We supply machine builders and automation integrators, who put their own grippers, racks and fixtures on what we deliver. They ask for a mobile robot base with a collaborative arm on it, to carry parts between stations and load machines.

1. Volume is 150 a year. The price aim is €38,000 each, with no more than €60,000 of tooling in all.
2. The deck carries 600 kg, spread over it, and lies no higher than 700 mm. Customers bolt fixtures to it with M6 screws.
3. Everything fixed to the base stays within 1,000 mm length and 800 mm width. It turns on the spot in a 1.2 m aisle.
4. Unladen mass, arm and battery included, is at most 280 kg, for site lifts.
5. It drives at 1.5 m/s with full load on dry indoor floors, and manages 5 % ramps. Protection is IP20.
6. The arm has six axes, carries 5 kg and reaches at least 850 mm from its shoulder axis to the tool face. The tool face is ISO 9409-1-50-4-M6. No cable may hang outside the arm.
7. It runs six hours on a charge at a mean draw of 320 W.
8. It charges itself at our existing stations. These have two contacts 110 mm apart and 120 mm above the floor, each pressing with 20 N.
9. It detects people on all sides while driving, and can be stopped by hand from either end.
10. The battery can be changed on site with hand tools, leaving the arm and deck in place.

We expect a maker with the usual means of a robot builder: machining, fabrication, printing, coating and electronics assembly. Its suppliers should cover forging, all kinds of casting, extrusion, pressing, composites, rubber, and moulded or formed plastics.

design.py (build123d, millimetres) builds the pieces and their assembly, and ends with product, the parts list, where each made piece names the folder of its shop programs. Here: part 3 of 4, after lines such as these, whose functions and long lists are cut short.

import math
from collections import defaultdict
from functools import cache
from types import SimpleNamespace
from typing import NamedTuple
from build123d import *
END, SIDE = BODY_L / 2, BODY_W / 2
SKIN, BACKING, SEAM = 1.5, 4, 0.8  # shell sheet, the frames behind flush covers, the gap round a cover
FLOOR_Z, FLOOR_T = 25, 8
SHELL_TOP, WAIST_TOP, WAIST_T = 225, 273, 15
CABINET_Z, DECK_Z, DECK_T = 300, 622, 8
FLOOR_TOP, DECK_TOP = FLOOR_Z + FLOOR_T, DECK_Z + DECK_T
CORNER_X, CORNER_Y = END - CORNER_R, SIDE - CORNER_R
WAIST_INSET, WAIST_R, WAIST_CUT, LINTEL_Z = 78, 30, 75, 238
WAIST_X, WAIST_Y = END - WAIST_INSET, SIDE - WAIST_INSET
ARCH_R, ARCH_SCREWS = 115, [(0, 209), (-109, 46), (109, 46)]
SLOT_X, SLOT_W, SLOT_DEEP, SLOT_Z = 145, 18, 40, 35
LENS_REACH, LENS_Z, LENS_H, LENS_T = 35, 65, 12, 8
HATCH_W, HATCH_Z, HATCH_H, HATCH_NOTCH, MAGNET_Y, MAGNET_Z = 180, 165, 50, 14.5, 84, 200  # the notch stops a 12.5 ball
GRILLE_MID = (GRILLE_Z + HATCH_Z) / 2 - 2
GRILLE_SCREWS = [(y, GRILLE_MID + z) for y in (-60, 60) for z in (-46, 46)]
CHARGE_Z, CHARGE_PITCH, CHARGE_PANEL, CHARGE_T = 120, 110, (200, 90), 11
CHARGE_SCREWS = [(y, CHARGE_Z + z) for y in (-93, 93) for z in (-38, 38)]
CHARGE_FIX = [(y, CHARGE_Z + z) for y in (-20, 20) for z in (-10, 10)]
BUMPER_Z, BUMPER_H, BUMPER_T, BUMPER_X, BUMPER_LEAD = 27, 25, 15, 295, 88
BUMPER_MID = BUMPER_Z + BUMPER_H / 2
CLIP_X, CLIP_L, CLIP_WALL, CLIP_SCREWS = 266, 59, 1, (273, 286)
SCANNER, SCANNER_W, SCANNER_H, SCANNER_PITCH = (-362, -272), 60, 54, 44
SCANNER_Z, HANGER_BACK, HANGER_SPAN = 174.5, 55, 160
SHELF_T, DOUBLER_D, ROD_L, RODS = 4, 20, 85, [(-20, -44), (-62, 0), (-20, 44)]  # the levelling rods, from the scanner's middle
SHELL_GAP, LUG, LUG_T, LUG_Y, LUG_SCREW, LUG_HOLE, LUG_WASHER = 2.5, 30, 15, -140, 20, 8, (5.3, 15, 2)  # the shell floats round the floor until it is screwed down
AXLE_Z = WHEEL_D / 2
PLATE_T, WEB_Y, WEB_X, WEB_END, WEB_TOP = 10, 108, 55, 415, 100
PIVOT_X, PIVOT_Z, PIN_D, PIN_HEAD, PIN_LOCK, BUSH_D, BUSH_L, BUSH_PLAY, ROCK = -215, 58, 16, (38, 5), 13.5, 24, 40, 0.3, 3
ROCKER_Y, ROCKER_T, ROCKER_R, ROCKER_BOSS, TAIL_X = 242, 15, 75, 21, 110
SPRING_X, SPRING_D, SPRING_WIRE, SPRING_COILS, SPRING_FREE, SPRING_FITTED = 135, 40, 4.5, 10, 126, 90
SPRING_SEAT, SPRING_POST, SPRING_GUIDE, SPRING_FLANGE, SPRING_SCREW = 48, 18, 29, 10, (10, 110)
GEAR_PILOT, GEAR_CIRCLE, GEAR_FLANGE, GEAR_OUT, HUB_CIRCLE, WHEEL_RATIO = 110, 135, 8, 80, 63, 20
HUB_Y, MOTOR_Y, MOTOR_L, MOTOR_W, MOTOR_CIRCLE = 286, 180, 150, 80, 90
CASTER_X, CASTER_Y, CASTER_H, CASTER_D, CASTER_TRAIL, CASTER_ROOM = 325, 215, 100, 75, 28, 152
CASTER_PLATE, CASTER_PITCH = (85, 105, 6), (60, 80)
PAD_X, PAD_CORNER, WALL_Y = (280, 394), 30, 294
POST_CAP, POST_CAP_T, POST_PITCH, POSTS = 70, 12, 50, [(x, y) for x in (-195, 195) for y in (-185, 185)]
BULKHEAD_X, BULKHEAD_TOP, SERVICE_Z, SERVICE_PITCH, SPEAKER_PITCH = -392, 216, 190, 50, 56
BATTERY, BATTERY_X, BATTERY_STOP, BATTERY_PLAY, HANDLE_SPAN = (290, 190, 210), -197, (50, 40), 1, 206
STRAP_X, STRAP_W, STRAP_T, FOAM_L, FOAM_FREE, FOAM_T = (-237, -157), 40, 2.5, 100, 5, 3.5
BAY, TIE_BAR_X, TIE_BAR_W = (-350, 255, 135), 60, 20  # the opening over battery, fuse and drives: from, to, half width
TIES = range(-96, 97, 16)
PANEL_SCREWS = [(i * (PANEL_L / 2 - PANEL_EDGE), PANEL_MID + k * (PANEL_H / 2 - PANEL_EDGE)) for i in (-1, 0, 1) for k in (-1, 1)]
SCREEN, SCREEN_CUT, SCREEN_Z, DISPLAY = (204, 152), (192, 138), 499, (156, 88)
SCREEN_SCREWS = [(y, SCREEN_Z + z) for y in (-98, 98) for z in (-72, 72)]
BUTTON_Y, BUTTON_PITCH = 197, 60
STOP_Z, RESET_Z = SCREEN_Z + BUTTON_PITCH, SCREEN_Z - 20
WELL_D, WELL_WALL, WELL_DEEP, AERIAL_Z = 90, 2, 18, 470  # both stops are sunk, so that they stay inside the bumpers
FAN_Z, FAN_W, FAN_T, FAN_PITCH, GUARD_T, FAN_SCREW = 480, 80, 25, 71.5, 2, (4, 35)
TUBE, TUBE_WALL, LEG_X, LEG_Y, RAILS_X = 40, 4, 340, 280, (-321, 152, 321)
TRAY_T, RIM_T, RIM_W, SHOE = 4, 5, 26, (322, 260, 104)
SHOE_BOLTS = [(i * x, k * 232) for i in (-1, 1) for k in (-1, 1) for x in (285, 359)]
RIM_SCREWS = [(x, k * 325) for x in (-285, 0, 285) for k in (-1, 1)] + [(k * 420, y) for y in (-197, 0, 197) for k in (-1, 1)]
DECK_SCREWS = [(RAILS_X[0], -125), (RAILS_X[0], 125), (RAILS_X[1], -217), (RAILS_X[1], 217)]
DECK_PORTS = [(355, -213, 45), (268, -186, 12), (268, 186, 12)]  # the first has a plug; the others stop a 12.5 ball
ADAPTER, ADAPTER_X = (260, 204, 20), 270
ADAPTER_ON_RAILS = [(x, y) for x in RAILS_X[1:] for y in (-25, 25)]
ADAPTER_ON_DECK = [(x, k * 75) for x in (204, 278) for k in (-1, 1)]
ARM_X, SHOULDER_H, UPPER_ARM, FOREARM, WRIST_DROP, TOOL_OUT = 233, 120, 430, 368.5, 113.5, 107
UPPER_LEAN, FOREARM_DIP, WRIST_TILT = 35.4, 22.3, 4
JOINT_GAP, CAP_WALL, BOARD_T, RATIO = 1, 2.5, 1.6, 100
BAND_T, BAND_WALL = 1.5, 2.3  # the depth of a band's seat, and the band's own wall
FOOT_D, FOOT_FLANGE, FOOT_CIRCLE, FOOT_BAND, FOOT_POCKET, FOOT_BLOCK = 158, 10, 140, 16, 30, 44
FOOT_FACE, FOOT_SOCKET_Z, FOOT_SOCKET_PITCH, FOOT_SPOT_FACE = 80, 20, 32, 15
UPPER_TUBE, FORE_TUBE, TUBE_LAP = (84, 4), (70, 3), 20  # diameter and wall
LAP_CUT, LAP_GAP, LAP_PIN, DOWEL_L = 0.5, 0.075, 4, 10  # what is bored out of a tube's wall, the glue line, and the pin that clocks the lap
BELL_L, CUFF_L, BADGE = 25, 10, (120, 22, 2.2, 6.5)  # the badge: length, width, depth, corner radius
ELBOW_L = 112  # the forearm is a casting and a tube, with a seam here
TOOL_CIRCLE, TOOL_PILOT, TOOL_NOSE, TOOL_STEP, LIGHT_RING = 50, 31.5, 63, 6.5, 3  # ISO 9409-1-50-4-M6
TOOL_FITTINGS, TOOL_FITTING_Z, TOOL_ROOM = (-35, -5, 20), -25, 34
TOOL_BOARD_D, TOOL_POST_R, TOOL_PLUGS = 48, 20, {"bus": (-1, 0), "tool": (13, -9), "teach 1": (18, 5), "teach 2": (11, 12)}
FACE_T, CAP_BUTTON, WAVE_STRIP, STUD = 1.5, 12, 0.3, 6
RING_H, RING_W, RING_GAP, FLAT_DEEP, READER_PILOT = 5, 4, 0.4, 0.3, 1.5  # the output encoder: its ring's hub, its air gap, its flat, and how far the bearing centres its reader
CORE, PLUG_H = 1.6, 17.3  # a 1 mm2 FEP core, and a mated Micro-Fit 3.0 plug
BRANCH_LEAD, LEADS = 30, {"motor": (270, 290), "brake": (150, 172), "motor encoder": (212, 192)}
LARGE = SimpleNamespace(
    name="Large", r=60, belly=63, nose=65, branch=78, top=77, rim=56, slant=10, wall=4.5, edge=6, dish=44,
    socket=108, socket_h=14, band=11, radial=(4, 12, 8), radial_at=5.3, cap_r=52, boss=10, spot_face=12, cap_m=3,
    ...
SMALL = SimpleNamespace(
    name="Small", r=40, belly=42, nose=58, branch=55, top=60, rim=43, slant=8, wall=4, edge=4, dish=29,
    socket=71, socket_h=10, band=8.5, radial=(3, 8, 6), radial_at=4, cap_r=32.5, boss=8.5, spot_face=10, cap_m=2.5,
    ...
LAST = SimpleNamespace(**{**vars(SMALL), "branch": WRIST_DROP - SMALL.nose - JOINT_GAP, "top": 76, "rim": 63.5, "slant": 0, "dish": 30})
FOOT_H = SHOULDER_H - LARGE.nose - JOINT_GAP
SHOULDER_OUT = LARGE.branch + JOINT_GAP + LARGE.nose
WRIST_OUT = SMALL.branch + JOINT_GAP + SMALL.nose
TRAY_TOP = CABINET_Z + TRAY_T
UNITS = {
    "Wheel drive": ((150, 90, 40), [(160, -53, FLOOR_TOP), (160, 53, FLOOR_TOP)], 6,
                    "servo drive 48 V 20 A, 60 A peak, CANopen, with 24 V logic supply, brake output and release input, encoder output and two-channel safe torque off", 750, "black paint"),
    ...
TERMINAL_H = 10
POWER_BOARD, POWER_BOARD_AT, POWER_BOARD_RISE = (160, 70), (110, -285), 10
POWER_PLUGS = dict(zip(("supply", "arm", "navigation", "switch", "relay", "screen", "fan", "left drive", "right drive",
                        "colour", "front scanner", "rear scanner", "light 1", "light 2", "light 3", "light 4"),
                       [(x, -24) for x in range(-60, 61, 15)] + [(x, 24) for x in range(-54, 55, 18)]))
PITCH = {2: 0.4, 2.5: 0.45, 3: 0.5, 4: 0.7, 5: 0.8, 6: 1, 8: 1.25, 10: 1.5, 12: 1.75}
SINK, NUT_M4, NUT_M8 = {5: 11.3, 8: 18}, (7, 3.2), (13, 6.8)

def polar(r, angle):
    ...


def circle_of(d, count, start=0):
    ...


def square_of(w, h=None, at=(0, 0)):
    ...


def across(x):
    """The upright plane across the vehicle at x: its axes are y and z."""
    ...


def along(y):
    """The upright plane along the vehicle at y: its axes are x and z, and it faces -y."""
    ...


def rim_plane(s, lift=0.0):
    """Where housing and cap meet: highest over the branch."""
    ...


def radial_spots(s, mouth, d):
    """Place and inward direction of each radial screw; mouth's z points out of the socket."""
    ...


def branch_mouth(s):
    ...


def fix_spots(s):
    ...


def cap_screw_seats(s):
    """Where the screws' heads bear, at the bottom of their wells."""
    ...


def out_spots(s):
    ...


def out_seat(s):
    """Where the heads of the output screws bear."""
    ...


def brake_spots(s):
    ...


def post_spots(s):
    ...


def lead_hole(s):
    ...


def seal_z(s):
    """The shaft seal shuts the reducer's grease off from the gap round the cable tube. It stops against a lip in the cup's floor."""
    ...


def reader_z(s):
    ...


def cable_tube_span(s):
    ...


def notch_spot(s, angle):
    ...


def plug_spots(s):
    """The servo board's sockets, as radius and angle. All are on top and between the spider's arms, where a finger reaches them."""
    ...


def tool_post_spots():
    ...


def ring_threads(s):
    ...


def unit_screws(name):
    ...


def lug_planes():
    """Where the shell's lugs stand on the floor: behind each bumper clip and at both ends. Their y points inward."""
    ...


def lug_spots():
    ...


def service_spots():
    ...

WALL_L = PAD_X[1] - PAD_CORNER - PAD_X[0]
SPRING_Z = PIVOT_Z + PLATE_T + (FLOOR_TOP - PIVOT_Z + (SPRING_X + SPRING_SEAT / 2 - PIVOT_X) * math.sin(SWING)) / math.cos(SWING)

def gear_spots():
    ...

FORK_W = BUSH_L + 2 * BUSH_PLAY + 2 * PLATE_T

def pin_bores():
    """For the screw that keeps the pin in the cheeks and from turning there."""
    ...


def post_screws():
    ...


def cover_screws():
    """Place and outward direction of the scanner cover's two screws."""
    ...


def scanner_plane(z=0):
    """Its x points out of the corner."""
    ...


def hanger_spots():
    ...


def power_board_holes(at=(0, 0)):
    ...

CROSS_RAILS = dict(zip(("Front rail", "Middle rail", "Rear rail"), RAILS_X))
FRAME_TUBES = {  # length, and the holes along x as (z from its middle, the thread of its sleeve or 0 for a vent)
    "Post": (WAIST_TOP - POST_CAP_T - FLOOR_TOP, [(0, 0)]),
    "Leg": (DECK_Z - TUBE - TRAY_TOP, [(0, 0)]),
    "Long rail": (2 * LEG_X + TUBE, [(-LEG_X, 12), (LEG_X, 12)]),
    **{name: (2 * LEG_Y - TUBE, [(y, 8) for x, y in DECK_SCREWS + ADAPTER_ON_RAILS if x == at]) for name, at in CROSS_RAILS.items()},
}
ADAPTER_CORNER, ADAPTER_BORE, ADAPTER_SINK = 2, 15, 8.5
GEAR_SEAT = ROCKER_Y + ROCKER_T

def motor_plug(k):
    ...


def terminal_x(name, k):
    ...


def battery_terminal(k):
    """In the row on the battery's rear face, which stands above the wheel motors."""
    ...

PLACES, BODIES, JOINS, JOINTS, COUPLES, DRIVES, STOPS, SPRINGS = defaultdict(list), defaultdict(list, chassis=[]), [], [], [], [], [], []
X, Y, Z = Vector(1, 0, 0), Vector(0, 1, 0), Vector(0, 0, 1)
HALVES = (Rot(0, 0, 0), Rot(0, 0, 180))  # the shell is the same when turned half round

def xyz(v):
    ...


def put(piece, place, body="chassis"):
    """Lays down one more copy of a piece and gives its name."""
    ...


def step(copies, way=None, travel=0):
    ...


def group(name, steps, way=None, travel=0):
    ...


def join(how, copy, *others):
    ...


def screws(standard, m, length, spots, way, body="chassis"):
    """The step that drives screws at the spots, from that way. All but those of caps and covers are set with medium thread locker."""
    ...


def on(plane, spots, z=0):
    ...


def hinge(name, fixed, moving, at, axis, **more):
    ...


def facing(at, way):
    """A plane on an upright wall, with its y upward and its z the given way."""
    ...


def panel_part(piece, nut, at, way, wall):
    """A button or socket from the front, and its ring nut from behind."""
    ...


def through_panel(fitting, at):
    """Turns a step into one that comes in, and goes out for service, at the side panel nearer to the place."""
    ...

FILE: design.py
def fit_units(level):
    steps, low = [], level == FLOOR_TOP
    for name, (_, places, *_) in UNITS.items():
        if places[0][2] == level:
            fittings = [step([put(name, Pos(*at)) for at in places], Z, 250), screws("ISO4762", 4, 8 if low else 6, [(x, y, level + 2) for x, y in unit_screws(name)], Z)]
            steps += fittings if low else [through_panel(fitting, places[0]) for fitting in fittings]
    return steps


def caster(name, x, y):
    """The steps that screw a caster under its pad, from below."""
    parts = [put("Caster plate", Pos(x, y)), put("Caster fork", Pos(x, y), name + " fork"), put("Caster wheels", along(y).location * Pos(x + CASTER_TRAIL, CASTER_D / 2), name + " wheels")]
    hinge(name + " swivel", "chassis", name + " fork", (x, y, CASTER_H - 16), Z)
    hinge(name + " roll", name + " fork", name + " wheels", (x + CASTER_TRAIL, y, CASTER_D / 2), -Y)
    ROLLING.append([name + " roll", parts[2]])
    return [step(parts, -Z, 110), screws("ISO4762", 8, 16, [(u, v, CASTER_H - CASTER_PLATE[2]) for u, v in square_of(*CASTER_PITCH, at=(x, y))], -Z)]


def upright(k, near, t):
    """The plane for a plate that stands from near to near + t out from the middle, on side k."""
    return along(-near if k < 0 else near + t)


ROLLING, SIDES, ENDS = [], {"left": -1, "right": 1}, {"front": -1, "rear": 1}
CORNERS = ((-1, -1), (-1, 1), (1, -1), (1, 1))
FORK_Y, SPRING_Y = ROCKER_Y + (ROCKER_T - FORK_W) / 2, ROCKER_Y + ROCKER_T / 2


def chassis():
    floor = put("Floor plate", Pos(0, 0, FLOOR_Z))
    webs = {(i, i * k): join("weld", put("Web", half * upright(k, WEB_Y, PLATE_T).location), floor) for i, half in zip((1, -1), HALVES) for k in (-1, 1)}
    walls = [join("weld", put("Caster wall", Pos(i * (PAD_X[0] + WALL_L / 2), 0) * upright(k, WALL_Y, PLATE_T).location), floor) for i, k in CORNERS]
    pads = [join("weld", put("Caster pad", Plane((0, 0, CASTER_H + PLATE_T * (i != k)), x_dir=X * i, z_dir=Z * i * k)), webs[i, k], wall) for (i, k), wall in zip(CORNERS, walls)]
    cheeks = [join("weld", put("Pivot cheek", Pos(PIVOT_X, 0) * upright(k, y, PLATE_T).location), floor) for k in (-1, 1) for y in (FORK_Y, FORK_Y + FORK_W - PLATE_T)]
    studs = [join("weld", put("Spring post", Pos(SPRING_X, k * SPRING_Y, FLOOR_TOP)), floor) for k in (-1, 1)]
    stops = [join("weld", put("Battery stop", across(BATTERY_X + i * (BATTERY[0] / 2 + BATTERY_PLAY) - PLATE_T * (i < 0))), floor) for i in (-1, 1)]
    bulkhead = join("weld", put("Bulkhead", across(BULKHEAD_X)), floor, webs[-1, 1], webs[-1, -1])
    posts = [join("weld", put("Post", Pos(x, y, FLOOR_TOP + FRAME_TUBES["Post"][0] / 2)), floor) for x, y in POSTS]
    caps = [join("weld", put("Post cap", Pos(x, y, WAIST_TOP - POST_CAP_T)), post) for (x, y), post in zip(POSTS, posts)]
    steps = [step(floor), step(cheeks[::2], Z, 130), step(cheeks[1::2], Z, 130), step(webs.values(), Z, 130), step(walls + studs + stops, Z, 130), step(bulkhead, Z, 200), step(pads, Z, 130),
             step(posts, Z, 200), step(caps, Z, 30)]
    for end, i in ENDS.items():
        for side, k in SIDES.items():
            steps += caster(f"{end} {side} caster", i * CASTER_X, k * CASTER_Y)
    for piece, (y, z) in zip(("Main switch", "Charging socket", "Network socket"), service_spots()):
        steps += panel_part(piece, "Ring nut M22", (BULKHEAD_X, y, z), -X, BACKING)
    speaker = facing((BULKHEAD_X, 0, GRILLE_MID), -X)
    return steps + [step(put("Speaker", speaker), -X, 60), screws("ISO4762", 4, 8, on(speaker, square_of(SPEAKER_PITCH), 3), -X)]


def drive_module(side, k):
    """Rocker, reducer, motor and wheel: built on the bench, lowered in, pinned and sprung."""
    rocker, wheel, rotor, out = f"{side} rocker", f"{side} wheel", f"{side} wheel rotor", Y * k
    axle, pivot, seat = facing((0, 0, AXLE_Z), out), facing((PIVOT_X, 0, PIVOT_Z), out), Vector(SPRING_X, k * SPRING_Y, SPRING_Z)
    beam = put("Rocker", upright(k, ROCKER_Y, ROCKER_T), rocker)
    pad = join("weld", put("Spring pad", Pos(seat - Z * PLATE_T), rocker), beam)
    bush = join("press", put("Pivot bush", pivot.offset(FORK_Y + PLATE_T + BUSH_PLAY), rocker), beam)
    gear = [put("Wheel reducer case", axle, rocker), put("Wheel reducer output", axle, wheel), put("Wheel reducer input", axle, rotor)]
    motor = [put("Wheel motor", axle, rocker), put("Wheel motor shaft", axle, rotor)]
    join("press", gear[2], motor[1])  # the shaft is keyed, and slides into a hub that the reducer's own screw clamps
    rim = [put("Wheel hub", axle, wheel), put("Tyre", axle, wheel)]
    steps = [step(beam), step(pad, -Z, 60), step(bush, out, 35), step(gear, out, 110), screws("ISO4762", 5, 20, on(axle, gear_spots(), GEAR_SEAT + GEAR_FLANGE), out, rocker),
             step(motor, -out, 45), screws("ISO4762", 6, 20, on(axle, circle_of(MOTOR_CIRCLE, 4, 45), MOTOR_Y - 8), -out, rocker),
             step(rim, out, 40), screws("ISO4762", 6, 20, on(axle, circle_of(HUB_CIRCLE, 8), HUB_Y + 10), out, wheel)]
    hinge(rocker, "chassis", rocker, pivot.offset(SPRING_Y).origin, Y, range=[-ROCK, ROCK], holds_by="load")  # the spring presses the wheel down, and the floor sets the angle
    hinge(wheel, rocker, wheel, axle.offset(HUB_Y - 20).origin, -Y)
    hinge(rotor, rocker, rotor, axle.offset(MOTOR_Y - 50).origin, -Y)
    top = seat + Z * SPRING_FITTED
    spring, cap = put("Wheel spring", Pos(seat)), put("Spring cap", Pos(top))
    SPRINGS.append({"copy": spring, "from": [rocker, xyz(seat)], "to": ["chassis", xyz(top)]})
    STOPS.extend([{"joint": rocker, "at": -ROCK, "between": [pad, cap]}, {"joint": rocker, "at": ROCK, "between": [pad, "Floor plate-1"]}])
    COUPLES.append({"follows": rotor, "drive": wheel, "ratio": WHEEL_RATIO, "between": [gear[2], gear[1]], "unit": True})
    DRIVES.append({"joint": wheel, "by": motor, "rated": 45, "peak": 135, "speed": 3000 * 6 / WHEEL_RATIO, "brake": True})  # 2.39 N m x 20 x 0.94
    ROLLING.append([wheel, rim[1]])
    head = facing(pivot.offset(FORK_Y + FORK_W).origin, -out)
    return [*group(f"{side} drive module", steps, Z, 290), step(put("Pivot pin", head), out, 75), screws("ISO4762", 5, 12, [head.from_local_coords(pin_bores()[0].at)], out),
            step(spring, Z, 40), step(cap, Z, 90), screws("ISO4762", *SPRING_SCREW, [top + Z * SPRING_FLANGE], Z)]


def power_bay():
    feet = [(x, k * (WEB_Y + PLATE_T / 2), WEB_TOP + STRAP_T) for x in STRAP_X for k in (-1, 1)]
    battery = put("Battery", Pos(BATTERY_X, 0, FLOOR_TOP))
    foam = [join("glue", put("Strap foam", Pos(x, 0, FLOOR_TOP + BATTERY[2])), battery) for x in STRAP_X]
    return [step(battery, Z, 250), step(foam, Z, 50), step([put("Battery strap", Pos(x, 0)) for x in STRAP_X], Z, 180), screws("ISO4762", 5, 12, feet, Z), *fit_units(FLOOR_TOP)]


def scanners():
    """Each stands on three rods in a caster pad, clear of the shell."""
    steps = []
    for half in HALVES:
        seat = Plane(half * scanner_plane(SCANNER_Z).location)

        def nuts(z):
            return step([put("Nut M8", Plane(p, seat.x_dir, Z)) for p in on(seat, RODS, z - SCANNER_Z)], Z, ROD_L)

        scanner = [step(put("Scanner shelf", seat.offset(-SHELF_T))), step([put("Scanner", seat), put("Scanner head", seat)], Z, 20), screws("ISO4762", 4, 10, on(seat, square_of(SCANNER_PITCH), -SHELF_T), -Z)]
        steps += [step([put("Levelling rod", Pos(p)) for p in on(seat, RODS, CASTER_H + 1 + ROD_L - SCANNER_Z)], Z, 20), nuts(CASTER_H + PLATE_T), nuts(SCANNER_Z - SHELF_T - NUT_M8[1]),
                  *group(f"scanner {len(PLACES['Scanner'])}", scanner, Z, 30), nuts(SCANNER_Z)]
    return steps


def turned(half, v):
    return Vector((half * Pos(Vector(v))).position)


def lower_shell():
    skins = [put("Front skin", HALVES[0]), put("Rear skin", HALVES[1])]
    join("weld", *skins)
    front = join("weld", put("Front frame", across(SKIN - END)), skins[0])
    rear = join("weld", put("Charging frame", across(END - SKIN - BACKING)), skins[1])
    arches = [join("weld", put("Arch frame", upright(k, SIDE - SKIN - BACKING, BACKING)), *skins) for k in (-1, 1)]
    steps = [step(skins[0]), step(skins[1], X, 30), step(front, X, 30), step(rear, -X, 30), step(arches[0], Y, 30), step(arches[1], -Y, 30)]
    steps.append(step([join("weld", put("Shell lug", plane), skins[plane.origin.X > 0]) for plane in lug_planes()], -Z, 30))
    under = [Vector(x, y, FLOOR_Z - LUG_WASHER[2]) for x, y in lug_spots()]
    later, tops, walls = [step([put("Wide washer M5", Pos(p)) for p in under], -Z, 10), screws("ISO7380", 5, 20, under, -Z)], [], []
    for half, skin in zip(HALVES, skins):
        for at, way in cover_screws():
            seat = Plane(Vector(at) - Vector(way) * SKIN, x_dir=Y if way[0] else X, z_dir=-Vector(way))
            steps.append(step(join("weld", put("Cover tab", half * seat.location), skin), turned(half, -Vector(way)), 30))
        channel = join("weld", put("Slot channel", half * Pos(-SLOT_X, SKIN + SLOT_DEEP - SIDE, SLOT_Z) * HALVES[1]), skin)
        steps.append(step(channel, turned(half, Y), 50))
        tops.append(join("weld", put("Shell top", half * Pos(0, 0, SHELL_TOP - SKIN)), *skins, channel))
        walls.append(join("weld", put("Waist wall", half * Pos(0, 0, SHELL_TOP)), tops[-1]))
    doublers = [join("weld", put("Hanger doubler", half * Pos(x, y, SHELL_TOP - SKIN - BACKING)), tops[(n + k + 1) % 2]) for n, half in enumerate(HALVES) for k, (x, y) in enumerate(hanger_spots())]
    steps += [step(tops, Z, 30), step(walls, Z, 30), step(doublers, -Z, 200)]
    for half in HALVES:
        out = turned(half, -X - Y).normalized()
        middle = turned(half, ((WAIST_CUT + SKIN) / 2 - WAIST_X, (WAIST_CUT + SKIN) / 2 - WAIST_Y, 0))
        steps.append(step(join("weld", put("Lintel", facing(middle, out)), *walls), out, 30))
    for n, (i, k) in enumerate(((1, 1), (-1, 1), (-1, -1), (1, -1))):
        corner, inward = Pos(i * CORNER_X, k * CORNER_Y, LENS_Z) * Rot(0, 0, 90 * n), Vector(-i, -k, 0).normalized()
        lens = join("glue", put("Corner lens", corner), skins[i > 0])
        steps += [step(lens, inward, 60), step(join("glue", put("LED strip", Pos(0, 0, 1) * corner), lens), inward, 60)]
    for half in HALVES:
        later.append(screws("ISO7380", 4, 6, [turned(half, (x, y, SHELL_TOP)) for x, y in hanger_spots()], Z))
        later.append(step(put("Scanner cover", half), turned(half, scanner_plane().x_dir), 110))
        later += [screws("ISO7380", 3, 6, [turned(half, at)], turned(half, way)) for at, way in cover_screws()]
    for half, skin in zip(HALVES, skins):
        out = turned(half, -X)
        later.append(step(join("glue", put("Bumper eyelet", facing(turned(half, (-END, BUMPER_LEAD, BUMPER_MID)), out)), skin), out, 10))
        later.append(step(join("glue", put("Bumper", half), skin), out, 160))
        for k in (-1, 1):
            side = turned(half, Y * k)
            later += [step(put("Bumper clip", Plane(turned(half, (-CLIP_X, k * SIDE, BUMPER_MID)), x_dir=out, z_dir=side)), side, 25),
                      screws("ISO7380", 4, 12, [turned(half, (-x, k * (SIDE + 2), BUMPER_MID)) for x in CLIP_SCREWS], side)]
    for k in (-1, 1):
        later += [step(put("Wheel cover", upright(k, SIDE - SKIN, SKIN)), Y * k, 20), screws("ISO7380", 3, 6, [(x, k * SIDE, z) for x, z in ARCH_SCREWS], Y * k)]
    magnets = [join("glue", put("Hatch magnet", across(SKIN - END).location * Pos(k * MAGNET_Y, MAGNET_Z)), front) for k in (-1, 1)]
    dock = facing((END, 0, CHARGE_Z), X)
    insulator = put("Charging block", dock)
    contacts = [put("Charging contact", dock.location * Pos(k * CHARGE_PITCH / 2, 0)) for k in (-1, 1)]
    charger = [step(put("Charging panel", across(END - SKIN))), step([insulator, *contacts], X, 25),
               screws("ISO7380", 4, 10, [(END - SKIN, y, z) for y, z in CHARGE_FIX], -X)]
    hatch = join("magnet", put("Hatch", across(-END)), *magnets)
    later += [*group("hatch", [step(hatch), step(join("weld", put("Hatch key", across(SKIN - END)), hatch), X, 10)], -X, 25),
              step(put("Speaker grille", across(-END)), -X, 25), screws("ISO7380", 3, 6, [(-END, y, z) for y, z in GRILLE_SCREWS], -X),
              *group("charging panel", charger, X, 35), screws("ISO7380", 3, 6, [(END, y, z) for y, z in CHARGE_SCREWS], X)]
    return [*group("lower shell", [*steps, step(magnets, X, 20)], Z, 270), *later]

def cabinet():
    level = TRAY_TOP
    steps = [step(put("Waist plate", Pos(0, 0, WAIST_TOP)), Z, 30), screws("ISO10642", 8, 25, [(x, y, WAIST_TOP + WAIST_T) for x, y in post_screws()], Z)]
    tray = put("Cabinet floor", Pos(0, 0, CABINET_Z))
    shoes = [join("weld", put("Cabinet shoe", Plane((i * SHOE[0], k * SHOE[1], WAIST_TOP + WAIST_T if i == k else CABINET_Z), x_dir=X * i, z_dir=Z * i * k)), tray) for i, k in CORNERS]
    legs = [join("weld", put("Leg", Plane((i * LEG_X, k * LEG_Y, level + FRAME_TUBES["Leg"][0] / 2), x_dir=X * -i)), tray) for i, k in CORNERS]
    rails = [join("weld", put("Long rail", Plane((0, k * LEG_Y, DECK_Z - TUBE / 2), x_dir=Z, z_dir=X)), *legs[k > 0::2]) for k in (-1, 1)]
    cross = [join("weld", put(name, Plane((x, 0, DECK_Z - TUBE / 2), x_dir=Z, z_dir=Y)), *rails) for name, x in CROSS_RAILS.items()]
    sleeves = [join("weld", put("Rail sleeve", Pos(x, y, DECK_Z - TUBE)), cross[RAILS_X.index(x)]) for x, y in DECK_SCREWS + ADAPTER_ON_RAILS]
    eyes = [join("weld", put("Lifting sleeve", Pos(i * LEG_X, k * LEG_Y, DECK_Z - TUBE)), rails[k > 0]) for i, k in CORNERS]
    skins = [join("weld", put(name, half), tray) for name, half in zip(("Cabinet front", "Cabinet rear"), HALVES)]
    join("weld", *skins)
    frames = [join("weld", put("Panel frame", upright(k, SIDE - SKIN - BACKING, BACKING)), *skins) for k in (-1, 1)]
    rim = join("weld", put("Cabinet rim", Pos(0, 0, DECK_Z - RIM_T)), *skins)
    sunk = [facing((i * (END - WELL_DEEP), -i * BUTTON_Y, STOP_Z), X * i) for i in (-1, 1)]
    wells = [join("weld", put("Stop well", seat), skin) for seat, skin in zip(sunk, skins)]
    well_floors = [join("weld", put("Stop well floor", seat.offset(-SKIN)), well) for seat, well in zip(sunk, wells)]
    steps += group("cabinet", [step(tray), step(shoes, -Z, 20), step(legs, Z, 20), *group("top frame", [step(rails), step(cross, Z, 50), step(sleeves + eyes, Z, 50)], Z, 20),
                               step(skins[0], -X, 440), step(skins[1], X, 440), *(step(part, X * -i, 20) for parts in (wells, well_floors) for i, part in zip((-1, 1), parts)), step(frames, Z, 330), step(rim, Z, 20)], Z, 40)
    posts = [Vector(x, y, level) for x, y in power_board_holes(POWER_BOARD_AT)]
    board = [step([put("Large upper standoff", Pos(p)) for p in posts]), step(put("Power board", Pos(*POWER_BOARD_AT, level + POWER_BOARD_RISE))),
             screws("ISO4762", 3, 6, [p + Z * (POWER_BOARD_RISE + BOARD_T) for p in posts], Z)]
    steps += [screws("ISO4762", 10, 30, [(x, y, level) for x, y in SHOE_BOLTS], Z), *fit_units(level), *(through_panel(fitting, POWER_BOARD_AT) for fitting in board)]
    screen, fan = facing((-END, 0, SCREEN_Z), -X), facing((END - SKIN, 0, FAN_Z), -X)
    steps += [step([put("Touchscreen", screen), put("Touchscreen glass", screen)], -X, 40), screws("ISO4762", 3, 6, [(SKIN - END, y, z) for y, z in SCREEN_SCREWS], X),
              step(put("Fan", fan), -X, 30), step(put("Fan guard", fan.offset(FAN_T)), -X, 20), screws("ISO7380", *FAN_SCREW, on(fan, square_of(FAN_PITCH), -SKIN), X),
              step([put("Nut M4", facing(p, -X)) for p in on(fan, square_of(FAN_PITCH), FAN_T + GUARD_T)], -X, 20),
              *panel_part("Reset button", "Ring nut M19", (-END, BUTTON_Y, RESET_Z), -X, SKIN),  # before the stop, whose tail hangs over this nut's way in
              *panel_part("Stop button", "Ring nut M22", sunk[0].origin, -X, SKIN), *panel_part("Stop button", "Ring nut M22", sunk[1].origin, X, SKIN),
              *panel_part("Release switch", "Ring nut M22", (END, BUTTON_Y, STOP_Z), X, SKIN), *panel_part("Aerial", "Ring nut M19", (END, BUTTON_Y, AERIAL_Z), X, SKIN)]
    for k in (-1, 0, 1):
        steps += panel_part("Push button", "Ring nut M22", (-END, -BUTTON_Y, SCREEN_Z + k * BUTTON_PITCH), -X, SKIN)
    steps += [step(put("Deck", Pos(0, 0, DECK_Z)), Z, 20), screws("ISO10642", 8, 25, [(x, y, DECK_TOP) for x, y in DECK_SCREWS], Z), screws("ISO10642", 5, 14, [(x, y, DECK_TOP) for x, y in RIM_SCREWS], Z),
              step(join("press", put("Port plug", Pos(*DECK_PORTS[0][:2], DECK_TOP)), "Deck-1"), Z, 20)]
    for k in (-1, 1):
        steps += [step(put("Side panel", upright(k, SIDE - SKIN, SKIN)), Y * k, 20), screws("ISO7380", 4, 6, [(x, k * SIDE, z) for x, z in PANEL_SCREWS], Y * k)]
    heads = DECK_TOP + ADAPTER[2] - ADAPTER_SINK
    adapter = put("Adapter plate", Pos(ADAPTER_X, 0, DECK_TOP))
    return steps + [step(adapter, Z, 20), screws("ISO4762", 8, 35, [(x, y, heads) for x, y in ADAPTER_ON_RAILS], Z), screws("ISO4762", 8, 20, [(x, y, heads) for x, y in ADAPTER_ON_DECK], Z),
                    step(join("glue", put("Deck eyelet", Pos(ARM_X, 0, DECK_TOP + ADAPTER[2])), adapter), Z, 35)]


# ---------------------------------------------------------------- The arm's skeleton
def leaning(angle):
    """The direction that leans forward from upright by the angle."""
    return Vector(-math.sin(math.radians(angle)), 0, math.cos(math.radians(angle)))


UPPER_WAY, FORE_WAY, WRIST_WAY = leaning(UPPER_LEAN), leaning(90 + FOREARM_DIP), leaning(WRIST_TILT)
FOOT = Plane.XY.shift_origin((ARM_X, 0, 0)).offset(DECK_TOP + ADAPTER[2])
J1 = Plane(FOOT.origin + Z * SHOULDER_H, x_dir=-Y, z_dir=Z)
J2 = Plane(J1.origin - Y * SHOULDER_OUT, x_dir=UPPER_WAY, z_dir=-Y)
J3 = Plane(J2.origin + UPPER_WAY * UPPER_ARM, x_dir=-UPPER_WAY, z_dir=-Y)
BEND = Plane(J3.origin + Y * SHOULDER_OUT, x_dir=FORE_WAY, z_dir=-Y)
J4 = Plane(BEND.origin + FORE_WAY * FOREARM, x_dir=-FORE_WAY, z_dir=Y)
J5 = Plane(J4.origin - Y * WRIST_OUT, x_dir=Y, z_dir=WRIST_WAY)
J6 = Plane(J5.origin - WRIST_WAY * WRIST_DROP, x_dir=WRIST_WAY, z_dir=-Y)
TOOL = J6.offset(-SMALL.nose - JOINT_GAP)
TOOL_POINT = J6.origin + Y * TOOL_OUT
TOOL_BOARD_Z = SMALL.rise - TOOL_ROOM


def mouth_of(frame, s):
    return Plane(frame.location * branch_mouth(s).location)


# name: size, housing's place, the socket that it drives, the housing's link, the output's link, axis, range
ELBOW_ANGLE, WRIST_ANGLE = 90 + FOREARM_DIP - UPPER_LEAN, 90 + WRIST_TILT - FOREARM_DIP
AXES = {
    "base": (LARGE, J1, FOOT.offset(FOOT_H), "shoulder link", "chassis", Z, [-360, 360]),
    "shoulder": (LARGE, J2, mouth_of(J1, LARGE), "upper arm", "shoulder link", -Y, [-175 - UPPER_LEAN, 175 - UPPER_LEAN]),
    "elbow": (LARGE, J3, BEND.offset(LARGE.branch), "upper arm", "forearm", -Y, [-175 - ELBOW_ANGLE, 175 - ELBOW_ANGLE]),
    "wrist 1": (SMALL, J4, mouth_of(J5, SMALL), "forearm", "wrist 1 link", -Y, [-175 - WRIST_ANGLE, 175 - WRIST_ANGLE]),
    "wrist 2": (SMALL, J5, mouth_of(J6, LAST), "wrist 1 link", "wrist 2 link", WRIST_WAY, [-360, 360]),
    "wrist 3": (LAST, J6, TOOL, "wrist 2 link", "tool flange", Y, [-360, 360]),
}


def key(s, mouth, spigot, body):
    """The step that presses the clocking dowel into a spigot."""
    return step(join("press", put(f"{s.name} dowel", Plane(mouth.from_local_coords((s.socket / 2 + s.key, 0, -s.radial_at)), z_dir=-mouth.x_dir), body), spigot), mouth.x_dir, 15)


def lap_pin(tube, size, middle, body):
    """The step that pins a lap, just under the tube's skin, before its glue sets."""
    return step(join("press", put("Large dowel", Plane(middle + Y * (size[0] / 2 - 0.2), z_dir=-Y), body), tube), Y, 15)


def arm_joint(name):
    """The steps that build one joint on the bench. It stays open until the arm is wired."""
    s, frame, socket, link, driven, axis, span = AXES[name]
    n, shell, rotor, up, m = s.name, "Last" if s is LAST else s.name, name + " rotor", frame.z_dir, s.small_m
    out = socket.offset(s.nose + JOINT_GAP)
    case, shaft, flange = put(f"{n} motor case", frame, link), put(f"{n} rotor shaft", frame, rotor), put(f"{n} output flange", out, driven)
    stator, magnets = join("glue", put(f"{n} stator", frame, link), case), join("glue", put(f"{n} rotor", frame, rotor), shaft)
    bearings = [[join("press", put(f"{n} bearing inner ring", frame.offset(z), rotor), shaft), put(f"{n} bearing outer ring", frame.offset(z), link)] for z in (s.rear, s.front)]
    join("glue", bearings[0][1], case)
    shield, housing = join("glue", put(f"{n} bearing shield", frame, link), case), put(f"{shell} housing", frame, link)
    gear = [put(f"{n} reducer case", frame, link), put(f"{n} reducer flexspline", out, driven), join("press", put(f"{n} wave generator", frame, rotor), shaft)]
    tube = join("press", put(f"{n} cable tube", out, driven), flange)
    spindle = [step(shaft), step(magnets, up, 70), step(bearings[0], up, 40), step(bearings[1], -up, 30)]
    sleeve = join("glue", put(f"{n} lead sleeve", frame.location * Pos(*lead_hole(s)), link), case)
    motor = [step(case), step(sleeve, up, 15), step(stator, -up, 60), *group(name + " spindle", spindle, -up, 95), step(put(f"{n} wave spring", frame.offset(s.front - s.wave_room), link), -up, 25),
             step(shield, -up, 30), step(gear, -up, 25),
             step([put(f"{n} brake", frame, link), join("press", put(f"{n} brake disc", frame, rotor), shaft)], up, 30),
             step(join("press", put(f"{n} shaft seal", out.offset(seal_z(s)), driven), gear[1]), -up, 25),
             step([put(f"{n} motor encoder", frame, link), join("glue", put(f"{n} motor encoder ring", frame, rotor), shaft)], up, 15),
             screws("ISO4762", m, s.brake_screw, on(frame, brake_spots(s), s.back + s.brake[1] + s.encoder), up, link),
             step([put(f"{n} lower standoff", Plane(p, frame.x_dir, up), link) for p in on(frame, post_spots(s), s.back)], up, 35)]
    dowel = join("press", put(f"{n} dowel", out.location * Pos(s.out_circle / 2, 0, s.face - DOWEL_L / 2), driven), flange)  # on the bench, with a punch that stops at half its length
    encoder = [step([put(f"{n} output encoder ring", out, driven), put(f"{n} output encoder", frame, link)]),  # the set screw is started on the bench, and tightened in place over a gauge shim
               step(put("Set screw", Plane(out.from_local_coords(ring_threads(s)[0].at) - out.x_dir * FLAT_DEEP, z_dir=out.x_dir), driven), out.x_dir, 12)]
    under = frame.offset(reader_z(s) + BOARD_T)
    plate, race, plate_seat = put(f"{n} cable plate", under, link), under.offset(-READER_PILOT), reader_z(s) + BOARD_T + s.plate_seat
    guide = [step(plate), step([join("glue", put(f"{n} tube bearing outer ring", race, link), plate), put(f"{n} tube bearing inner ring", race, driven)], -up, 15)]
    steps = [step(housing), *group(name + " motor", motor, -up, 125), screws("ISO4762", *s.fix[:2], on(frame, fix_spots(s), s.flange[0]), -up, link),
             *group(name + " output", [step(flange), step(dowel, up, 15), step(tube, up, 20), key(s, socket, flange, driven)], -up, 150),
             screws("ISO4762", *s.out_screws[:2], on(out, out_spots(s), out_seat(s)), -up, driven),
             step(put(f"{n} servo board", frame.offset(s.board_z), link), up, 40),
             step([put(f"{n} upper standoff", Plane(p, frame.x_dir, up), link) for p in on(frame, post_spots(s), s.board_z + BOARD_T)], up, 45),
             *group(name + " encoder", encoder, up, 35), *group(name + " cable plate", guide, up, 30)]
    if s is LAST:
        steps.append(step([put(f"{n} lower standoff", Plane(p, frame.x_dir, up), link) for p in on(frame, post_spots(s), plate_seat)], up, 35))
    else:
        steps.append(screws("ISO4762", m, 8, on(frame, post_spots(s), plate_seat), up, link))
    steps.append(step(join("glue", put(f"{shell} gasket", frame.location * rim_plane(s).location, link), housing), up, 30))
    parent, child = (driven, link) if name in ("base", "shoulder") else (link, driven)
    # The range is the controller's; within it, the controller keeps the arm off itself and off the deck.
    hinge(name, parent, child, frame.offset(s.flange[0] - 4).origin, axis, range=span)
    hinge(rotor, link, rotor, frame.offset((s.front + s.rear + s.bearing[3]) / 2).origin, axis)
    COUPLES.append({"follows": rotor, "drive": name, "ratio": RATIO if child == link else -RATIO, "between": [gear[2], gear[1]], "unit": True})
    DRIVES.append({"joint": name, "by": [stator, magnets], "rated": s.rated, "peak": s.peak, "speed": 180, "brake": True})
    return steps


def close_joint(name):
    s, frame, _, link, _, _, _ = AXES[name]
    cap, up = put(f"{'Last' if s is LAST else s.name} cap", frame, link), frame.z_dir
    steps = [step(cap, up, 40), screws("ISO4762", s.cap_m, 8, on(frame, cap_screw_seats(s)), up, link)]
    if s is LAST:
        dish = frame.offset(s.top - FACE_T)  # the face is stuck with adhesive film, and is peeled off to reach the screws
        steps += [step(join("glue", put("Cap button", dish, link), cap), up, 15), step(join("glue", put("Cap face", dish, link), cap), up, 10)]
    return steps


def fasten(s, mouth, body, band=None):
    """Radial screws into a socket, and the rubber band that is then pulled over them."""
    steps = [screws("ISO10642", *s.radial[:2], [at], -Vector(way), body) for at, way in radial_spots(s, mouth, 2 * (s.r - BAND_T - 0.1))]
    cover = put("Foot band", mouth.offset(-FOOT_BAND), body) if band else put(f"{s.name} band", mouth.offset(-s.band), body)
    return steps + [{"put": [cover], "in_place": "threaded"}]  # it is stretched over the housing and rolled into its seat


def arm():
    foot, socket = put("Foot", FOOT), facing(FOOT.origin + Vector(-FOOT_FACE, 0, FOOT_SOCKET_Z), -X)
    dowels = [join("press", put("Foot dowel", Pos(FOOT.origin + Vector(0, k * FOOT_CIRCLE / 2, -10))), "Adapter plate-1") for k in (-1, 1)]
    steps = [step(dowels, Z, 20), step(foot, Z, 20), screws("ISO4762", 8, 25, on(FOOT, circle_of(FOOT_CIRCLE, 4, 45), FOOT_FLANGE), Z),
             step(put("Foot socket", socket), -X, 35), screws("ISO4762", 3, 10, on(socket, [(k * FOOT_SOCKET_PITCH / 2, 0) for k in (-1, 1)], 3), -X)]
    steps += [*group("base joint", arm_joint("base"), Z, 25), *fasten(LARGE, AXES["base"][2], "chassis", band=True)]
    steps += [*group("shoulder joint", arm_joint("shoulder"), -Y, 25), *fasten(LARGE, AXES["shoulder"][2], "shoulder link")]
    ends = [mouth_of(J2, LARGE), mouth_of(J3, LARGE)]
    tube = put("Upper tube", Plane(ends[0].offset(BELL_L).origin, x_dir=-Y, z_dir=UPPER_WAY), "upper arm")
    bells = [join("glue", put("Upper tube end", end, "upper arm"), tube) for end in ends]
    link = [step(tube)]
    for bell, end in zip(bells, ends):
        link += [step(bell, -end.z_dir, 30), lap_pin(tube, UPPER_TUBE, end.offset(BELL_L + TUBE_LAP / 2).origin, "upper arm"), key(LARGE, end, bell, "upper arm")]
    steps += [*group("upper tube", link, UPPER_WAY, 25), *fasten(LARGE, ends[0], "upper arm")]
    steps += [*group("elbow joint", arm_joint("elbow"), UPPER_WAY, 25), *fasten(LARGE, ends[1], "upper arm")]
    elbow = put("Elbow", BEND, "forearm")
    tube = join("glue", put("Forearm tube", Plane(BEND.origin + FORE_WAY * ELBOW_L, x_dir=-Y, z_dir=FORE_WAY), "forearm"), elbow)
    end = mouth_of(J4, SMALL)
    cuff = join("glue", put("Forearm tube end", end, "forearm"), tube)
    link = [step(elbow), step(tube, FORE_WAY, 30), lap_pin(tube, FORE_TUBE, BEND.origin + FORE_WAY * (ELBOW_L + TUBE_LAP / 2), "forearm"),
            step(cuff, FORE_WAY, 30), lap_pin(tube, FORE_TUBE, end.offset(CUFF_L + TUBE_LAP / 2).origin, "forearm"), key(SMALL, end, cuff, "forearm")]
    steps += [*group("forearm tube", link, Y, 25), *fasten(LARGE, AXES["elbow"][2], "forearm")]
    steps += [*group("wrist 1 joint", arm_joint("wrist 1"), FORE_WAY, 20), *fasten(SMALL, end, "forearm")]
    steps += [*group("wrist 2 joint", arm_joint("wrist 2"), -Y, 20), *fasten(SMALL, AXES["wrist 1"][2], "wrist 1 link")]
    steps += [*group("wrist 3 joint", arm_joint("wrist 3"), -WRIST_WAY, 20), *fasten(SMALL, AXES["wrist 2"][2], "wrist 2 link")]
    flange = put("Tool flange", TOOL, "tool flange")
    tool = [step(flange), step(join("glue", put("Light ring", TOOL.offset(-SMALL.band - LIGHT_RING), "tool flange"), flange), -Y, 20)]
    tool += [step([put("Small upper standoff", Plane(p, TOOL.x_dir, TOOL.z_dir), "tool flange") for p in on(TOOL, tool_post_spots(), -TOOL_ROOM)], -Y, 40),
             step(put("Tool board", TOOL.offset(TOOL_BOARD_Z), "tool flange"), -Y, 40), screws("ISO4762", SMALL.small_m, 6, on(TOOL, tool_post_spots(), TOOL_BOARD_Z + BOARD_T), -Y, "tool flange")]
    for piece, angle in zip(("Tool socket", "Teach button", "Teach button"), TOOL_FITTINGS):
        seat = Plane(TOOL.from_local_coords((*polar(SMALL.r, angle), TOOL_FITTING_Z)), z_dir=TOOL.from_local_coords((*polar(1, angle), 0)) - TOOL.origin)
        tool.append(step(join("glue", put(piece, seat, "tool flange"), flange), seat.z_dir, 15))
    return steps + [*group("tool flange", tool, Y, 20), *fasten(SMALL, TOOL, "tool flange"), *(fitting for name in AXES for fitting in close_joint(name))]


ORDER = [*group("chassis", chassis()), *drive_module("left", -1), *drive_module("right", 1), *power_bay(), *scanners(), *lower_shell(), *cabinet(), *arm()]


# ================================================================ Cables
CABLES, RISERS = [], [Vector(TIE_BAR_X + i * (TIE_BAR_W / 2 + 8), y) for y in TIES for i in (1, -1)]
LANE_X, LANE_Y = 364, 235  # the panels' cables run round the battery's way out


def cable(d, *route, finish="black rubber"):
    """A cable along the corners of its route, bent to a little over three diameters at each. A body's name holds for the corners after it."""
    body, corners = "chassis", []
    for item in route:
        if isinstance(item, str):
            body = item
        else:
            corners.append((body, Vector(item)))
    ways = [(b - a).normalized() for (_, a), (_, b) in zip(corners, corners[1:])]
    through = []
    for (body, corner), before, after in zip(corners, ways[:1] + ways, ways + ways[-1:]):
        back = 3.1 * d * (after - before).length / (after + before).length
        through += [[body, xyz(corner - before * back), xyz(before)], [body, xyz(corner + after * back), xyz(after)]][:1 + (back > 0.01)]
    CABLES.append({"d": d, "finish": finish, "through": through})


def pair(d, apart, *route):
    """A red and a black wire that run side by side, as far apart as the poles of their plug."""
    for k, finish in ((-0.5, "red rubber"), (0.5, "black rubber")):
        cable(d, *(item if isinstance(item, str) else Vector(item) + apart * k for item in route), finish=finish)


def at_height(point, z):
    return Vector(Vector(point).X, Vector(point).Y, z)


def terminal(name, k, copy=0):
    (_, _, h), places = UNITS[name][:2]
    return Vector(places[copy]) + Vector(terminal_x(name, k), 0, h + TERMINAL_H)


def outlet(name):
    return Vector(*POWER_BOARD_AT, TRAY_TOP + POWER_BOARD_RISE + BOARD_T) + Vector(POWER_PLUGS[name])


def over(a, z, b):
    """From one upright terminal up to a height, across, and down on to another. In the cabinet it goes round the battery's way out."""
    front, rear = sorted((a, b), key=lambda point: point.X)
    detour = z > CABINET_Z and front.X < min(0, rear.X - 30) and abs(front.Y - rear.Y) > 60
    return [a, at_height(a, z), *[Vector(rear.X, front.Y, z)] * detour, at_height(b, z), b]


def riser(d, route, end, **more):
    """Carries a route of the lower bay on through the waist, at the nearest place on the tie bar that leaves room to bend, and down on to a terminal in the cabinet."""
    last = Vector(route[-1])
    spot = min((spot for spot in RISERS if (at_height(last, 0) - spot).length > 7 * d), key=lambda spot: abs(spot.Y - last.Y))
    RISERS.remove(spot)
    cable(d, *route, *over(at_height(spot, last.Z), 420 + 5 * len(RISERS), end), **more)


def up_from(point, z):
    return [point, at_height(point, z)]


def power_cables():
    pack = [Vector(BATTERY_X, 0, FLOOR_TOP) + Vector(battery_terminal(k)) for k in range(6)]
    bus, fuse, lane = [terminal("Bus block", k) for k in range(9)], [terminal("Main fuse", k) for k in (0, 1)], pack[0].Z
    switch, red = Vector(BULKHEAD_X + 21, -SERVICE_PITCH - 8, SERVICE_Z), {"finish": "red rubber"}
    cable(8, pack[0], (fuse[0].X, pack[0].Y, lane), at_height(fuse[0], lane), fuse[0], **red)
    cable(8, *up_from(fuse[1], SERVICE_Z), (fuse[1].X, -150, SERVICE_Z), (switch.X, -150, SERVICE_Z), switch, **red)
    riser(8, [switch + X * 10, (switch.X + 10, -125, SERVICE_Z), (-20, -125, SERVICE_Z)], bus[0], **red)
    riser(8, [pack[1], pack[1] + X * 20], bus[1])
    for a, z, b in ((bus[2], 410, terminal("Contactor", 0)), (terminal("Contactor", 1), 412, terminal("Contactor", 0, 1)), (terminal("Contactor", 1, 1), 424, bus[3])):
        cable(8, *over(a, z, b), **red)
    for k in (0, 1):
        cable(3, *over(terminal("Precharge unit", k), 398 + 4 * k, terminal("Contactor", k, 1) + Y * 6), **red)
    for n, (side, k) in enumerate(SIDES.items()):
        riser(8, up_from(terminal("Wheel drive", 2, n), 165), bus[4 + n])
        for plug, d, finish in ((0, 8, "orange rubber"), (1, 6, "green rubber")):
            start, end = facing((0, 0, AXLE_Z), Y * k).from_local_coords(motor_plug(plug)), terminal("Wheel drive", plug, n)
            cable(d, f"{side} rocker", *up_from(start, 185 + 12 * plug), "chassis", at_height(end, 185 + 12 * plug), end, finish=finish)
        stud = Vector(END - 14, k * CHARGE_PITCH / 2, CHARGE_Z)
        cable(6, stud, (290, stud.Y, CHARGE_Z), (290, pack[2 + n].Y, lane), pack[2 + n], finish=("red rubber", "black rubber")[n])
    riser(6, [*up_from(terminal("Brake resistor", 0), 178), (-10, 150, 178)], bus[6])
    socket = Vector(BULKHEAD_X + 24, 0, SERVICE_Z - 8)
    cable(6, socket, socket - Z * 22, (socket.X, 106, socket.Z - 22), (-90, 106, socket.Z - 22), (-40, 106, lane), (0, 106, lane), (0, pack[4].Y, lane), pack[4])
    cable(8, *over(bus[7], 400, terminal("Arm controller", 0)))
    cable(6, *over(bus[8], 406, terminal("Converter", 0)))
    riser(4, [pack[5], pack[5] + X * 22], terminal("Navigation controller", 4), finish="violet rubber")
    cable(6, *over(terminal("Converter", 1), 380, outlet("supply")))
    for n, (name, unit, k) in enumerate((("navigation", "Navigation controller", 0), ("switch", "Network switch", 0), ("relay", "Safety relay", 0), ("arm", "Arm controller", 5))):
        cable(4, *over(outlet(name), 399 + 5 * n, terminal(unit, k)))


def bay_signals():
    grey, yellow = {"finish": "grey rubber"}, {"finish": "yellow rubber"}
    for n, side in enumerate(SIDES):
        riser(5, up_from(terminal("Wheel drive", 3, n), 222), terminal("Navigation controller", 2 + n), finish="violet rubber")
        riser(5, up_from(terminal("Wheel drive", 4, n), 228), terminal("Safety relay", 8 + n), **yellow)
        riser(4, up_from(terminal("Wheel drive", 5, n), 234), outlet(f"{side} drive"))
    magnet, port = Vector(BULKHEAD_X + 15, 0, GRILLE_MID + 18), Vector(BULKHEAD_X + 26, SERVICE_PITCH, SERVICE_Z)
    riser(4, [*up_from(magnet, 148), (magnet.X, 128, 148), (-120, 128, 148), (-70, 128, 204), (10, 128, 204)], terminal("Navigation controller", 5), **grey)
    riser(5, [port, port + X * 17, (port.X + 17, 118, SERVICE_Z), (-130, 118, SERVICE_Z), (-70, 118, 234), (10, 118, 234)], terminal("Network switch", 6), finish="blue rubber")
    for n, (half, name) in enumerate(zip(HALVES, ("front scanner", "rear scanner"))):
        edge = [(-END - 4, BUMPER_LEAD, BUMPER_MID), (20 - END, BUMPER_LEAD, BUMPER_MID), (20 - END, BUMPER_LEAD, 140), (20 - END, 138, 140), (-290, 138, 140), (-240, 138, 240), (-20, 138, 240)]
        riser(3, [turned(half, p) for p in edge[:7 - n]], terminal("Safety relay", 4 + n), **grey)
        for lift, end, finish in ((-4.5, outlet(name), "black rubber"), (0, terminal("Safety relay", 6 + n), "yellow rubber"), (4.5, terminal("Network switch", 4 + n), "blue rubber")):
            seat = scanner_plane(SCANNER_Z + 28 + lift)
            route = [*on(seat, [(-SCANNER_W / 2 - 12, 0), (-170, 0)]), (-150, -152, seat.origin.Z), (-20, -152, seat.origin.Z)]
            riser(4, [turned(half, p) for p in (route[:3] if n else route[:2] + route[3:])], end, finish=finish)
    for n, (i, k) in enumerate(((1, 1), (-1, 1), (-1, -1), (1, -1))):
        end = Vector(i * (CORNER_X - LENS_REACH), k * (SIDE - LENS_T - 1), LENS_Z + LENS_H / 2)
        route = [end, (i * 250, end.Y, end.Z), (i * 250, end.Y, 214), (i * 250, k * 145, 214), (i * 180, k * 145, 250), (-20, k * 145, 250)]
        riser(4, route[:5 + (i < 0)], outlet(f"light {n + 1}"), **grey)


def cabinet_signals():
    def behind(d, x, y, z, end, **more):
        lane = math.copysign(min(LANE_X, abs(x) - 7 * d), x)
        cable(d, (x, y, z), (lane, y, z), (lane, LANE_Y, z), *[(end.X, LANE_Y, z)] * (end.Y < 0), at_height(end, z), end, **more)

    grey, blue, yellow = {"finish": "grey rubber"}, {"finish": "blue rubber"}, {"finish": "yellow rubber"}
    cable(5, *over(terminal("Navigation controller", 1), 420, terminal("Network switch", 1)), **blue)
    cable(5, *over(terminal("Arm controller", 2), 426, terminal("Network switch", 2)), **blue)
    for n, end in enumerate((terminal("Contactor", 2), terminal("Contactor", 2, 1), terminal("Precharge unit", 2), terminal("Arm controller", 3), terminal("Navigation controller", 10))):
        cable(4, *over(terminal("Safety relay", 10 + n), 432 + 5 * n, end), **yellow)
    cable(3, *over(terminal("Navigation controller", 9), 396, outlet("colour")), **grey)
    behind(5, 30 - END, -20, SCREEN_Z - 50, terminal("Network switch", 3), **blue)
    behind(4, 30 - END, 20, SCREEN_Z - 56, outlet("screen"))
    pair(1.5, X * 2.5 - Y, *over(Vector(END - SKIN - FAN_T / 2, 0, FAN_Z - FAN_W / 2), 414, outlet("fan")))
    behind(4, WELL_DEEP + 40 - END, BUTTON_Y, STOP_Z, terminal("Safety relay", 1), **grey)
    behind(4, END - WELL_DEEP - 40, -BUTTON_Y, STOP_Z, terminal("Safety relay", 2), **grey)
    behind(4, END - 36, BUTTON_Y, STOP_Z, terminal("Safety relay", 15), **grey)
    aerial, radio = Vector(END - 16, BUTTON_Y, AERIAL_Z), terminal("Network switch", 7)
    cable(3, aerial, (radio.X, aerial.Y, AERIAL_Z), at_height(radio, AERIAL_Z), radio)
    behind(3, 30 - END, BUTTON_Y, RESET_Z, terminal("Safety relay", 3), **grey)
    for k in (-1, 0, 1):
        behind(3, 30 - END, -BUTTON_Y, SCREEN_Z + k * BUTTON_PITCH, terminal("Navigation controller", 7 + k), **grey)
    service = FOOT.origin + Vector(30 - FOOT_FACE, 0, FOOT_SOCKET_Z)
    cable(5, *over(terminal("Arm controller", 4), 562, service + X * 42), service)


def plug_end(s, plug, aside=0.0):
    """Where a core meets its socket, and the corner over it: the core leaves the mated plug straight, and bends under the cap."""
    r, angle = plug_spots(s)[plug]
    spot = Vector(polar(r, angle)) + Vector(polar(aside, angle + 90))
    return [at_height(spot, s.board_z + BOARD_T + high) for high in (0, PLUG_H + 3.1 * CORE)]


def tube_route(name, plug, aside):
    """From the servo board over the cable plate, and down the joint's middle, where the cores twist."""
    s, frame, _, link, driven, _, _ = AXES[name]
    socket, crest = plug_end(s, plug, aside)
    middle = Vector(polar(aside, plug_spots(s)[plug][1] + 90))
    return [link, *on(frame, [socket, crest, at_height(middle, crest.Z)]), driven, *on(frame, [at_height(middle, cable_tube_span(s)[0])])]


def branch_route(name, plug, aside):
    """From the servo board through the notch in its rim, and past the motor to the middle of the branch."""
    s, frame, _, link, _, _, _ = AXES[name]
    (socket, crest), notch = plug_end(s, plug, aside), Vector(notch_spot(s, BRANCH_LEAD)) + Y * aside
    return [link, *on(frame, [socket, crest, at_height(notch, crest.Z), at_height(notch, notch.Y), (s.case_d / 2 + 4, aside, 0)])]


def lead_route(s, plug, start):
    """From under the servo board, up through its notch and over into its socket."""
    (socket, crest), notch = plug_end(s, plug), Vector(notch_spot(s, LEADS[plug][1]))
    return [*start, at_height(notch, s.board_z - 6 if plug == "motor" else start[-1][2]), at_height(notch, crest.Z), crest, socket]


def backward(route):
    body, corners = None, []
    for item in route:
        if isinstance(item, str):
            body = item
        else:
            corners[:0] = [body, item]
    return corners


def arm_cables():
    """The bus runs from board to board in loose cores, which twist freely."""
    for kind, aside, d, finish in (("power", -1.5, CORE, "red rubber"), ("power", 1.5, CORE, "black rubber"), ("signal", 0, 1.2, "violet rubber")):
        tube, branch = ({name: route(name, f"{way} {kind}", aside) for name in AXES} for way, route in (("tube", tube_route), ("branch", branch_route)))
        feed = [point + X * aside for point in over(terminal("Arm controller", 1), 552, FOOT.origin)[:-1]]
        onward = tube_route("elbow", "wrist power", aside) if kind == "power" else tube["elbow"]
        for route in ([*feed, *backward(tube["base"])], branch["base"] + backward(tube["shoulder"]), branch["shoulder"] + backward(branch["elbow"]),
                      [*onward, *on(BEND, [(0, aside, 40), (40, aside, 0)]), *backward(branch["wrist 1"])], tube["wrist 1"] + backward(branch["wrist 2"]), tube["wrist 2"] + backward(branch["wrist 3"])):
            cable(d, *route, finish=finish)
        if finish != "red rubber":  # the tool takes no 48 V
            cable(d, *tube["wrist 3"], *on(TOOL, [(TOOL_PLUGS["bus"][0], aside, TOOL_BOARD_Z + BOARD_T)]), finish=finish)
    for angle, plug in zip(TOOL_FITTINGS, ("tool", "teach 1", "teach 2")):
        crest, (back, beside) = TOOL_BOARD_Z + BOARD_T + 11, (polar(r, angle) for r in (SMALL.r - 10, TOOL_BOARD_D / 2 + 2))
        cable(1, "tool flange", *on(TOOL, [(*back, TOOL_FITTING_Z), (*beside, TOOL_FITTING_Z), (*beside, crest), (*TOOL_PLUGS[plug], crest), (*TOOL_PLUGS[plug], TOOL_BOARD_Z + BOARD_T)]), finish="grey rubber")
    for s, frame, _, link, _, _, _ in AXES.values():
        rim, hole = s.brake[0] / 2, lead_hole(s)
        cable(CORE, link, *on(frame, lead_route(s, "motor", [(*hole, s.stator[3] - 1), (*hole, s.back + 3)])), finish="orange rubber")
        pair(1, frame.from_local_coords(polar(1.1, LEADS["brake"][1] + 90)) - frame.origin, link, *on(frame, lead_route(s, "brake", [(*polar(rim, LEADS["brake"][1]), s.back + s.brake[1] / 2)])))
        cable(1, link, *on(frame, lead_route(s, "motor encoder", [(*polar(rim, LEADS["motor encoder"][1]), s.back + s.brake[1] + s.encoder / 2)])), finish="green rubber")
        socket, level = plug_end(s, "output encoder")[0], reader_z(s) + BOARD_T / 2
        cable(0.5, link, *on(frame, [(*polar(s.coded_d / 2, plug_spots(s)["output encoder"][1]), level), at_height(socket, level), socket]), finish="white plastic")
        if s is LAST:
            socket, level = plug_end(s, "button")[0], s.top - 15
            pair(1, frame.y_dir * 1.1, link, *on(frame, [(0, 0, s.top - FACE_T - 8), (0, 0, level), at_height(socket, level), socket]))


power_cables()
bay_signals()
cabinet_signals()
arm_cables()


# ================================================================ What each piece is
STEEL, SHEET, ALLOY, CASTING = "mild steel S235", "steel DC01", "aluminium 6061-T6", "aluminium A356"
BLUE, CAP_BLUE, BLACK = "#3470c8 paint", "#3f9be0 plastic", "black paint"
MADE = [  # material, finish, pieces
    ("structural steel S355", BLACK, ["Floor plate"]),
    (STEEL, BLACK, ["Web", "Pivot cheek", "Bulkhead", "Caster wall", "Caster pad", "Post", "Post cap", "Battery stop", "Spring post", "Rocker", "Spring pad", "Scanner shelf"]),
    ("spring steel", "blackened steel", ["Wheel spring"]),
    (SHEET, BLACK, ["Battery strap"]),
    (SHEET, BLUE, ["Front skin", "Rear skin", "Shell top", "Waist wall", "Lintel", "Scanner cover", "Wheel cover", "Hatch", "Speaker grille", "Charging panel", "Cabinet front", "Cabinet rear", "Side panel",
                   "Stop well floor"]),
    (STEEL, BLUE, ["Front frame", "Charging frame", "Arch frame", "Cover tab", "Hanger doubler", "Slot channel", "Cabinet floor", "Cabinet shoe", "Leg", "Long rail", *CROSS_RAILS, "Rail sleeve", "Lifting sleeve",
                   "Panel frame", "Cabinet rim", "Shell lug", "Hatch key", "Stop well"]),
    (ALLOY, "#9a9a9a paint", ["Deck"]),
    (ALLOY, BLUE, ["Waist plate"]),
    ("steel C45", "blackened steel", ["Pivot pin", "Spring cap"]),
    ("stainless steel 304", "steel", ["Large cable tube", "Small cable tube"]),
    ("alloy steel 42CrMo4", "blackened steel", ["Large rotor shaft", "Small rotor shaft"]),
    ("phosphor bronze", "bronze", ["Pivot bush"]),
    ("acrylic", "#10d8ff plastic", ["Corner lens"]),
    ("acrylic", CAP_BLUE, ["Cap face", "Light ring"]),
    ("PA12", "#333333 plastic", ["Bumper clip"]),
    (CASTING, "aluminium", ["Foot", "Elbow", "Large housing", "Small housing", "Last housing"]),
    (ALLOY, "aluminium", ["Adapter plate", "Upper tube", "Upper tube end", "Forearm tube", "Forearm tube end", "Tool flange",
                          *(f"{size} {part}" for size in ("Large", "Small") for part in ("motor case", "bearing shield", "output flange", "cable plate"))]),
    ("PC", CAP_BLUE, ["Large cap", "Small cap", "Last cap"]),
    ("rubber EPDM", CAP_BLUE, ["Large gasket", "Small gasket", "Last gasket"]),
    ("rubber NBR", "black rubber", ["Foot band", "Large band", "Small band"]),
    ("FR4", "green plastic", ["Power board", "Large servo board", "Small servo board", "Tool board"]),
]
PIECES = {name: {"folder": name.lower().replace(" ", "_"), "material": material, "finish": finish} for material, finish, names in MADE for name in names}


def bought(what, finish, parts, threads=None, **more):
    """parts: the grams of each piece of the unit; threads: those of its first piece."""
    for name, grams in parts.items():
        PIECES[name] = {"bought": what, "finish": finish, **({"grams": grams} if grams else {}), **more}
    if threads:
        PIECES[next(iter(parts))]["threads"] = threads


def female(bores):
    return [{"male": False, "d": b.d, "pitch": PITCH[b.d], "from": xyz(b.at), "to": xyz(Vector(b.at) + Vector(b.along) * b.thread)} for b in bores]


def thread(male, d, pitch, z0, z1):
    return {"male": male, "d": d, "pitch": pitch, "from": [0, 0, z0], "to": [0, 0, z1]}
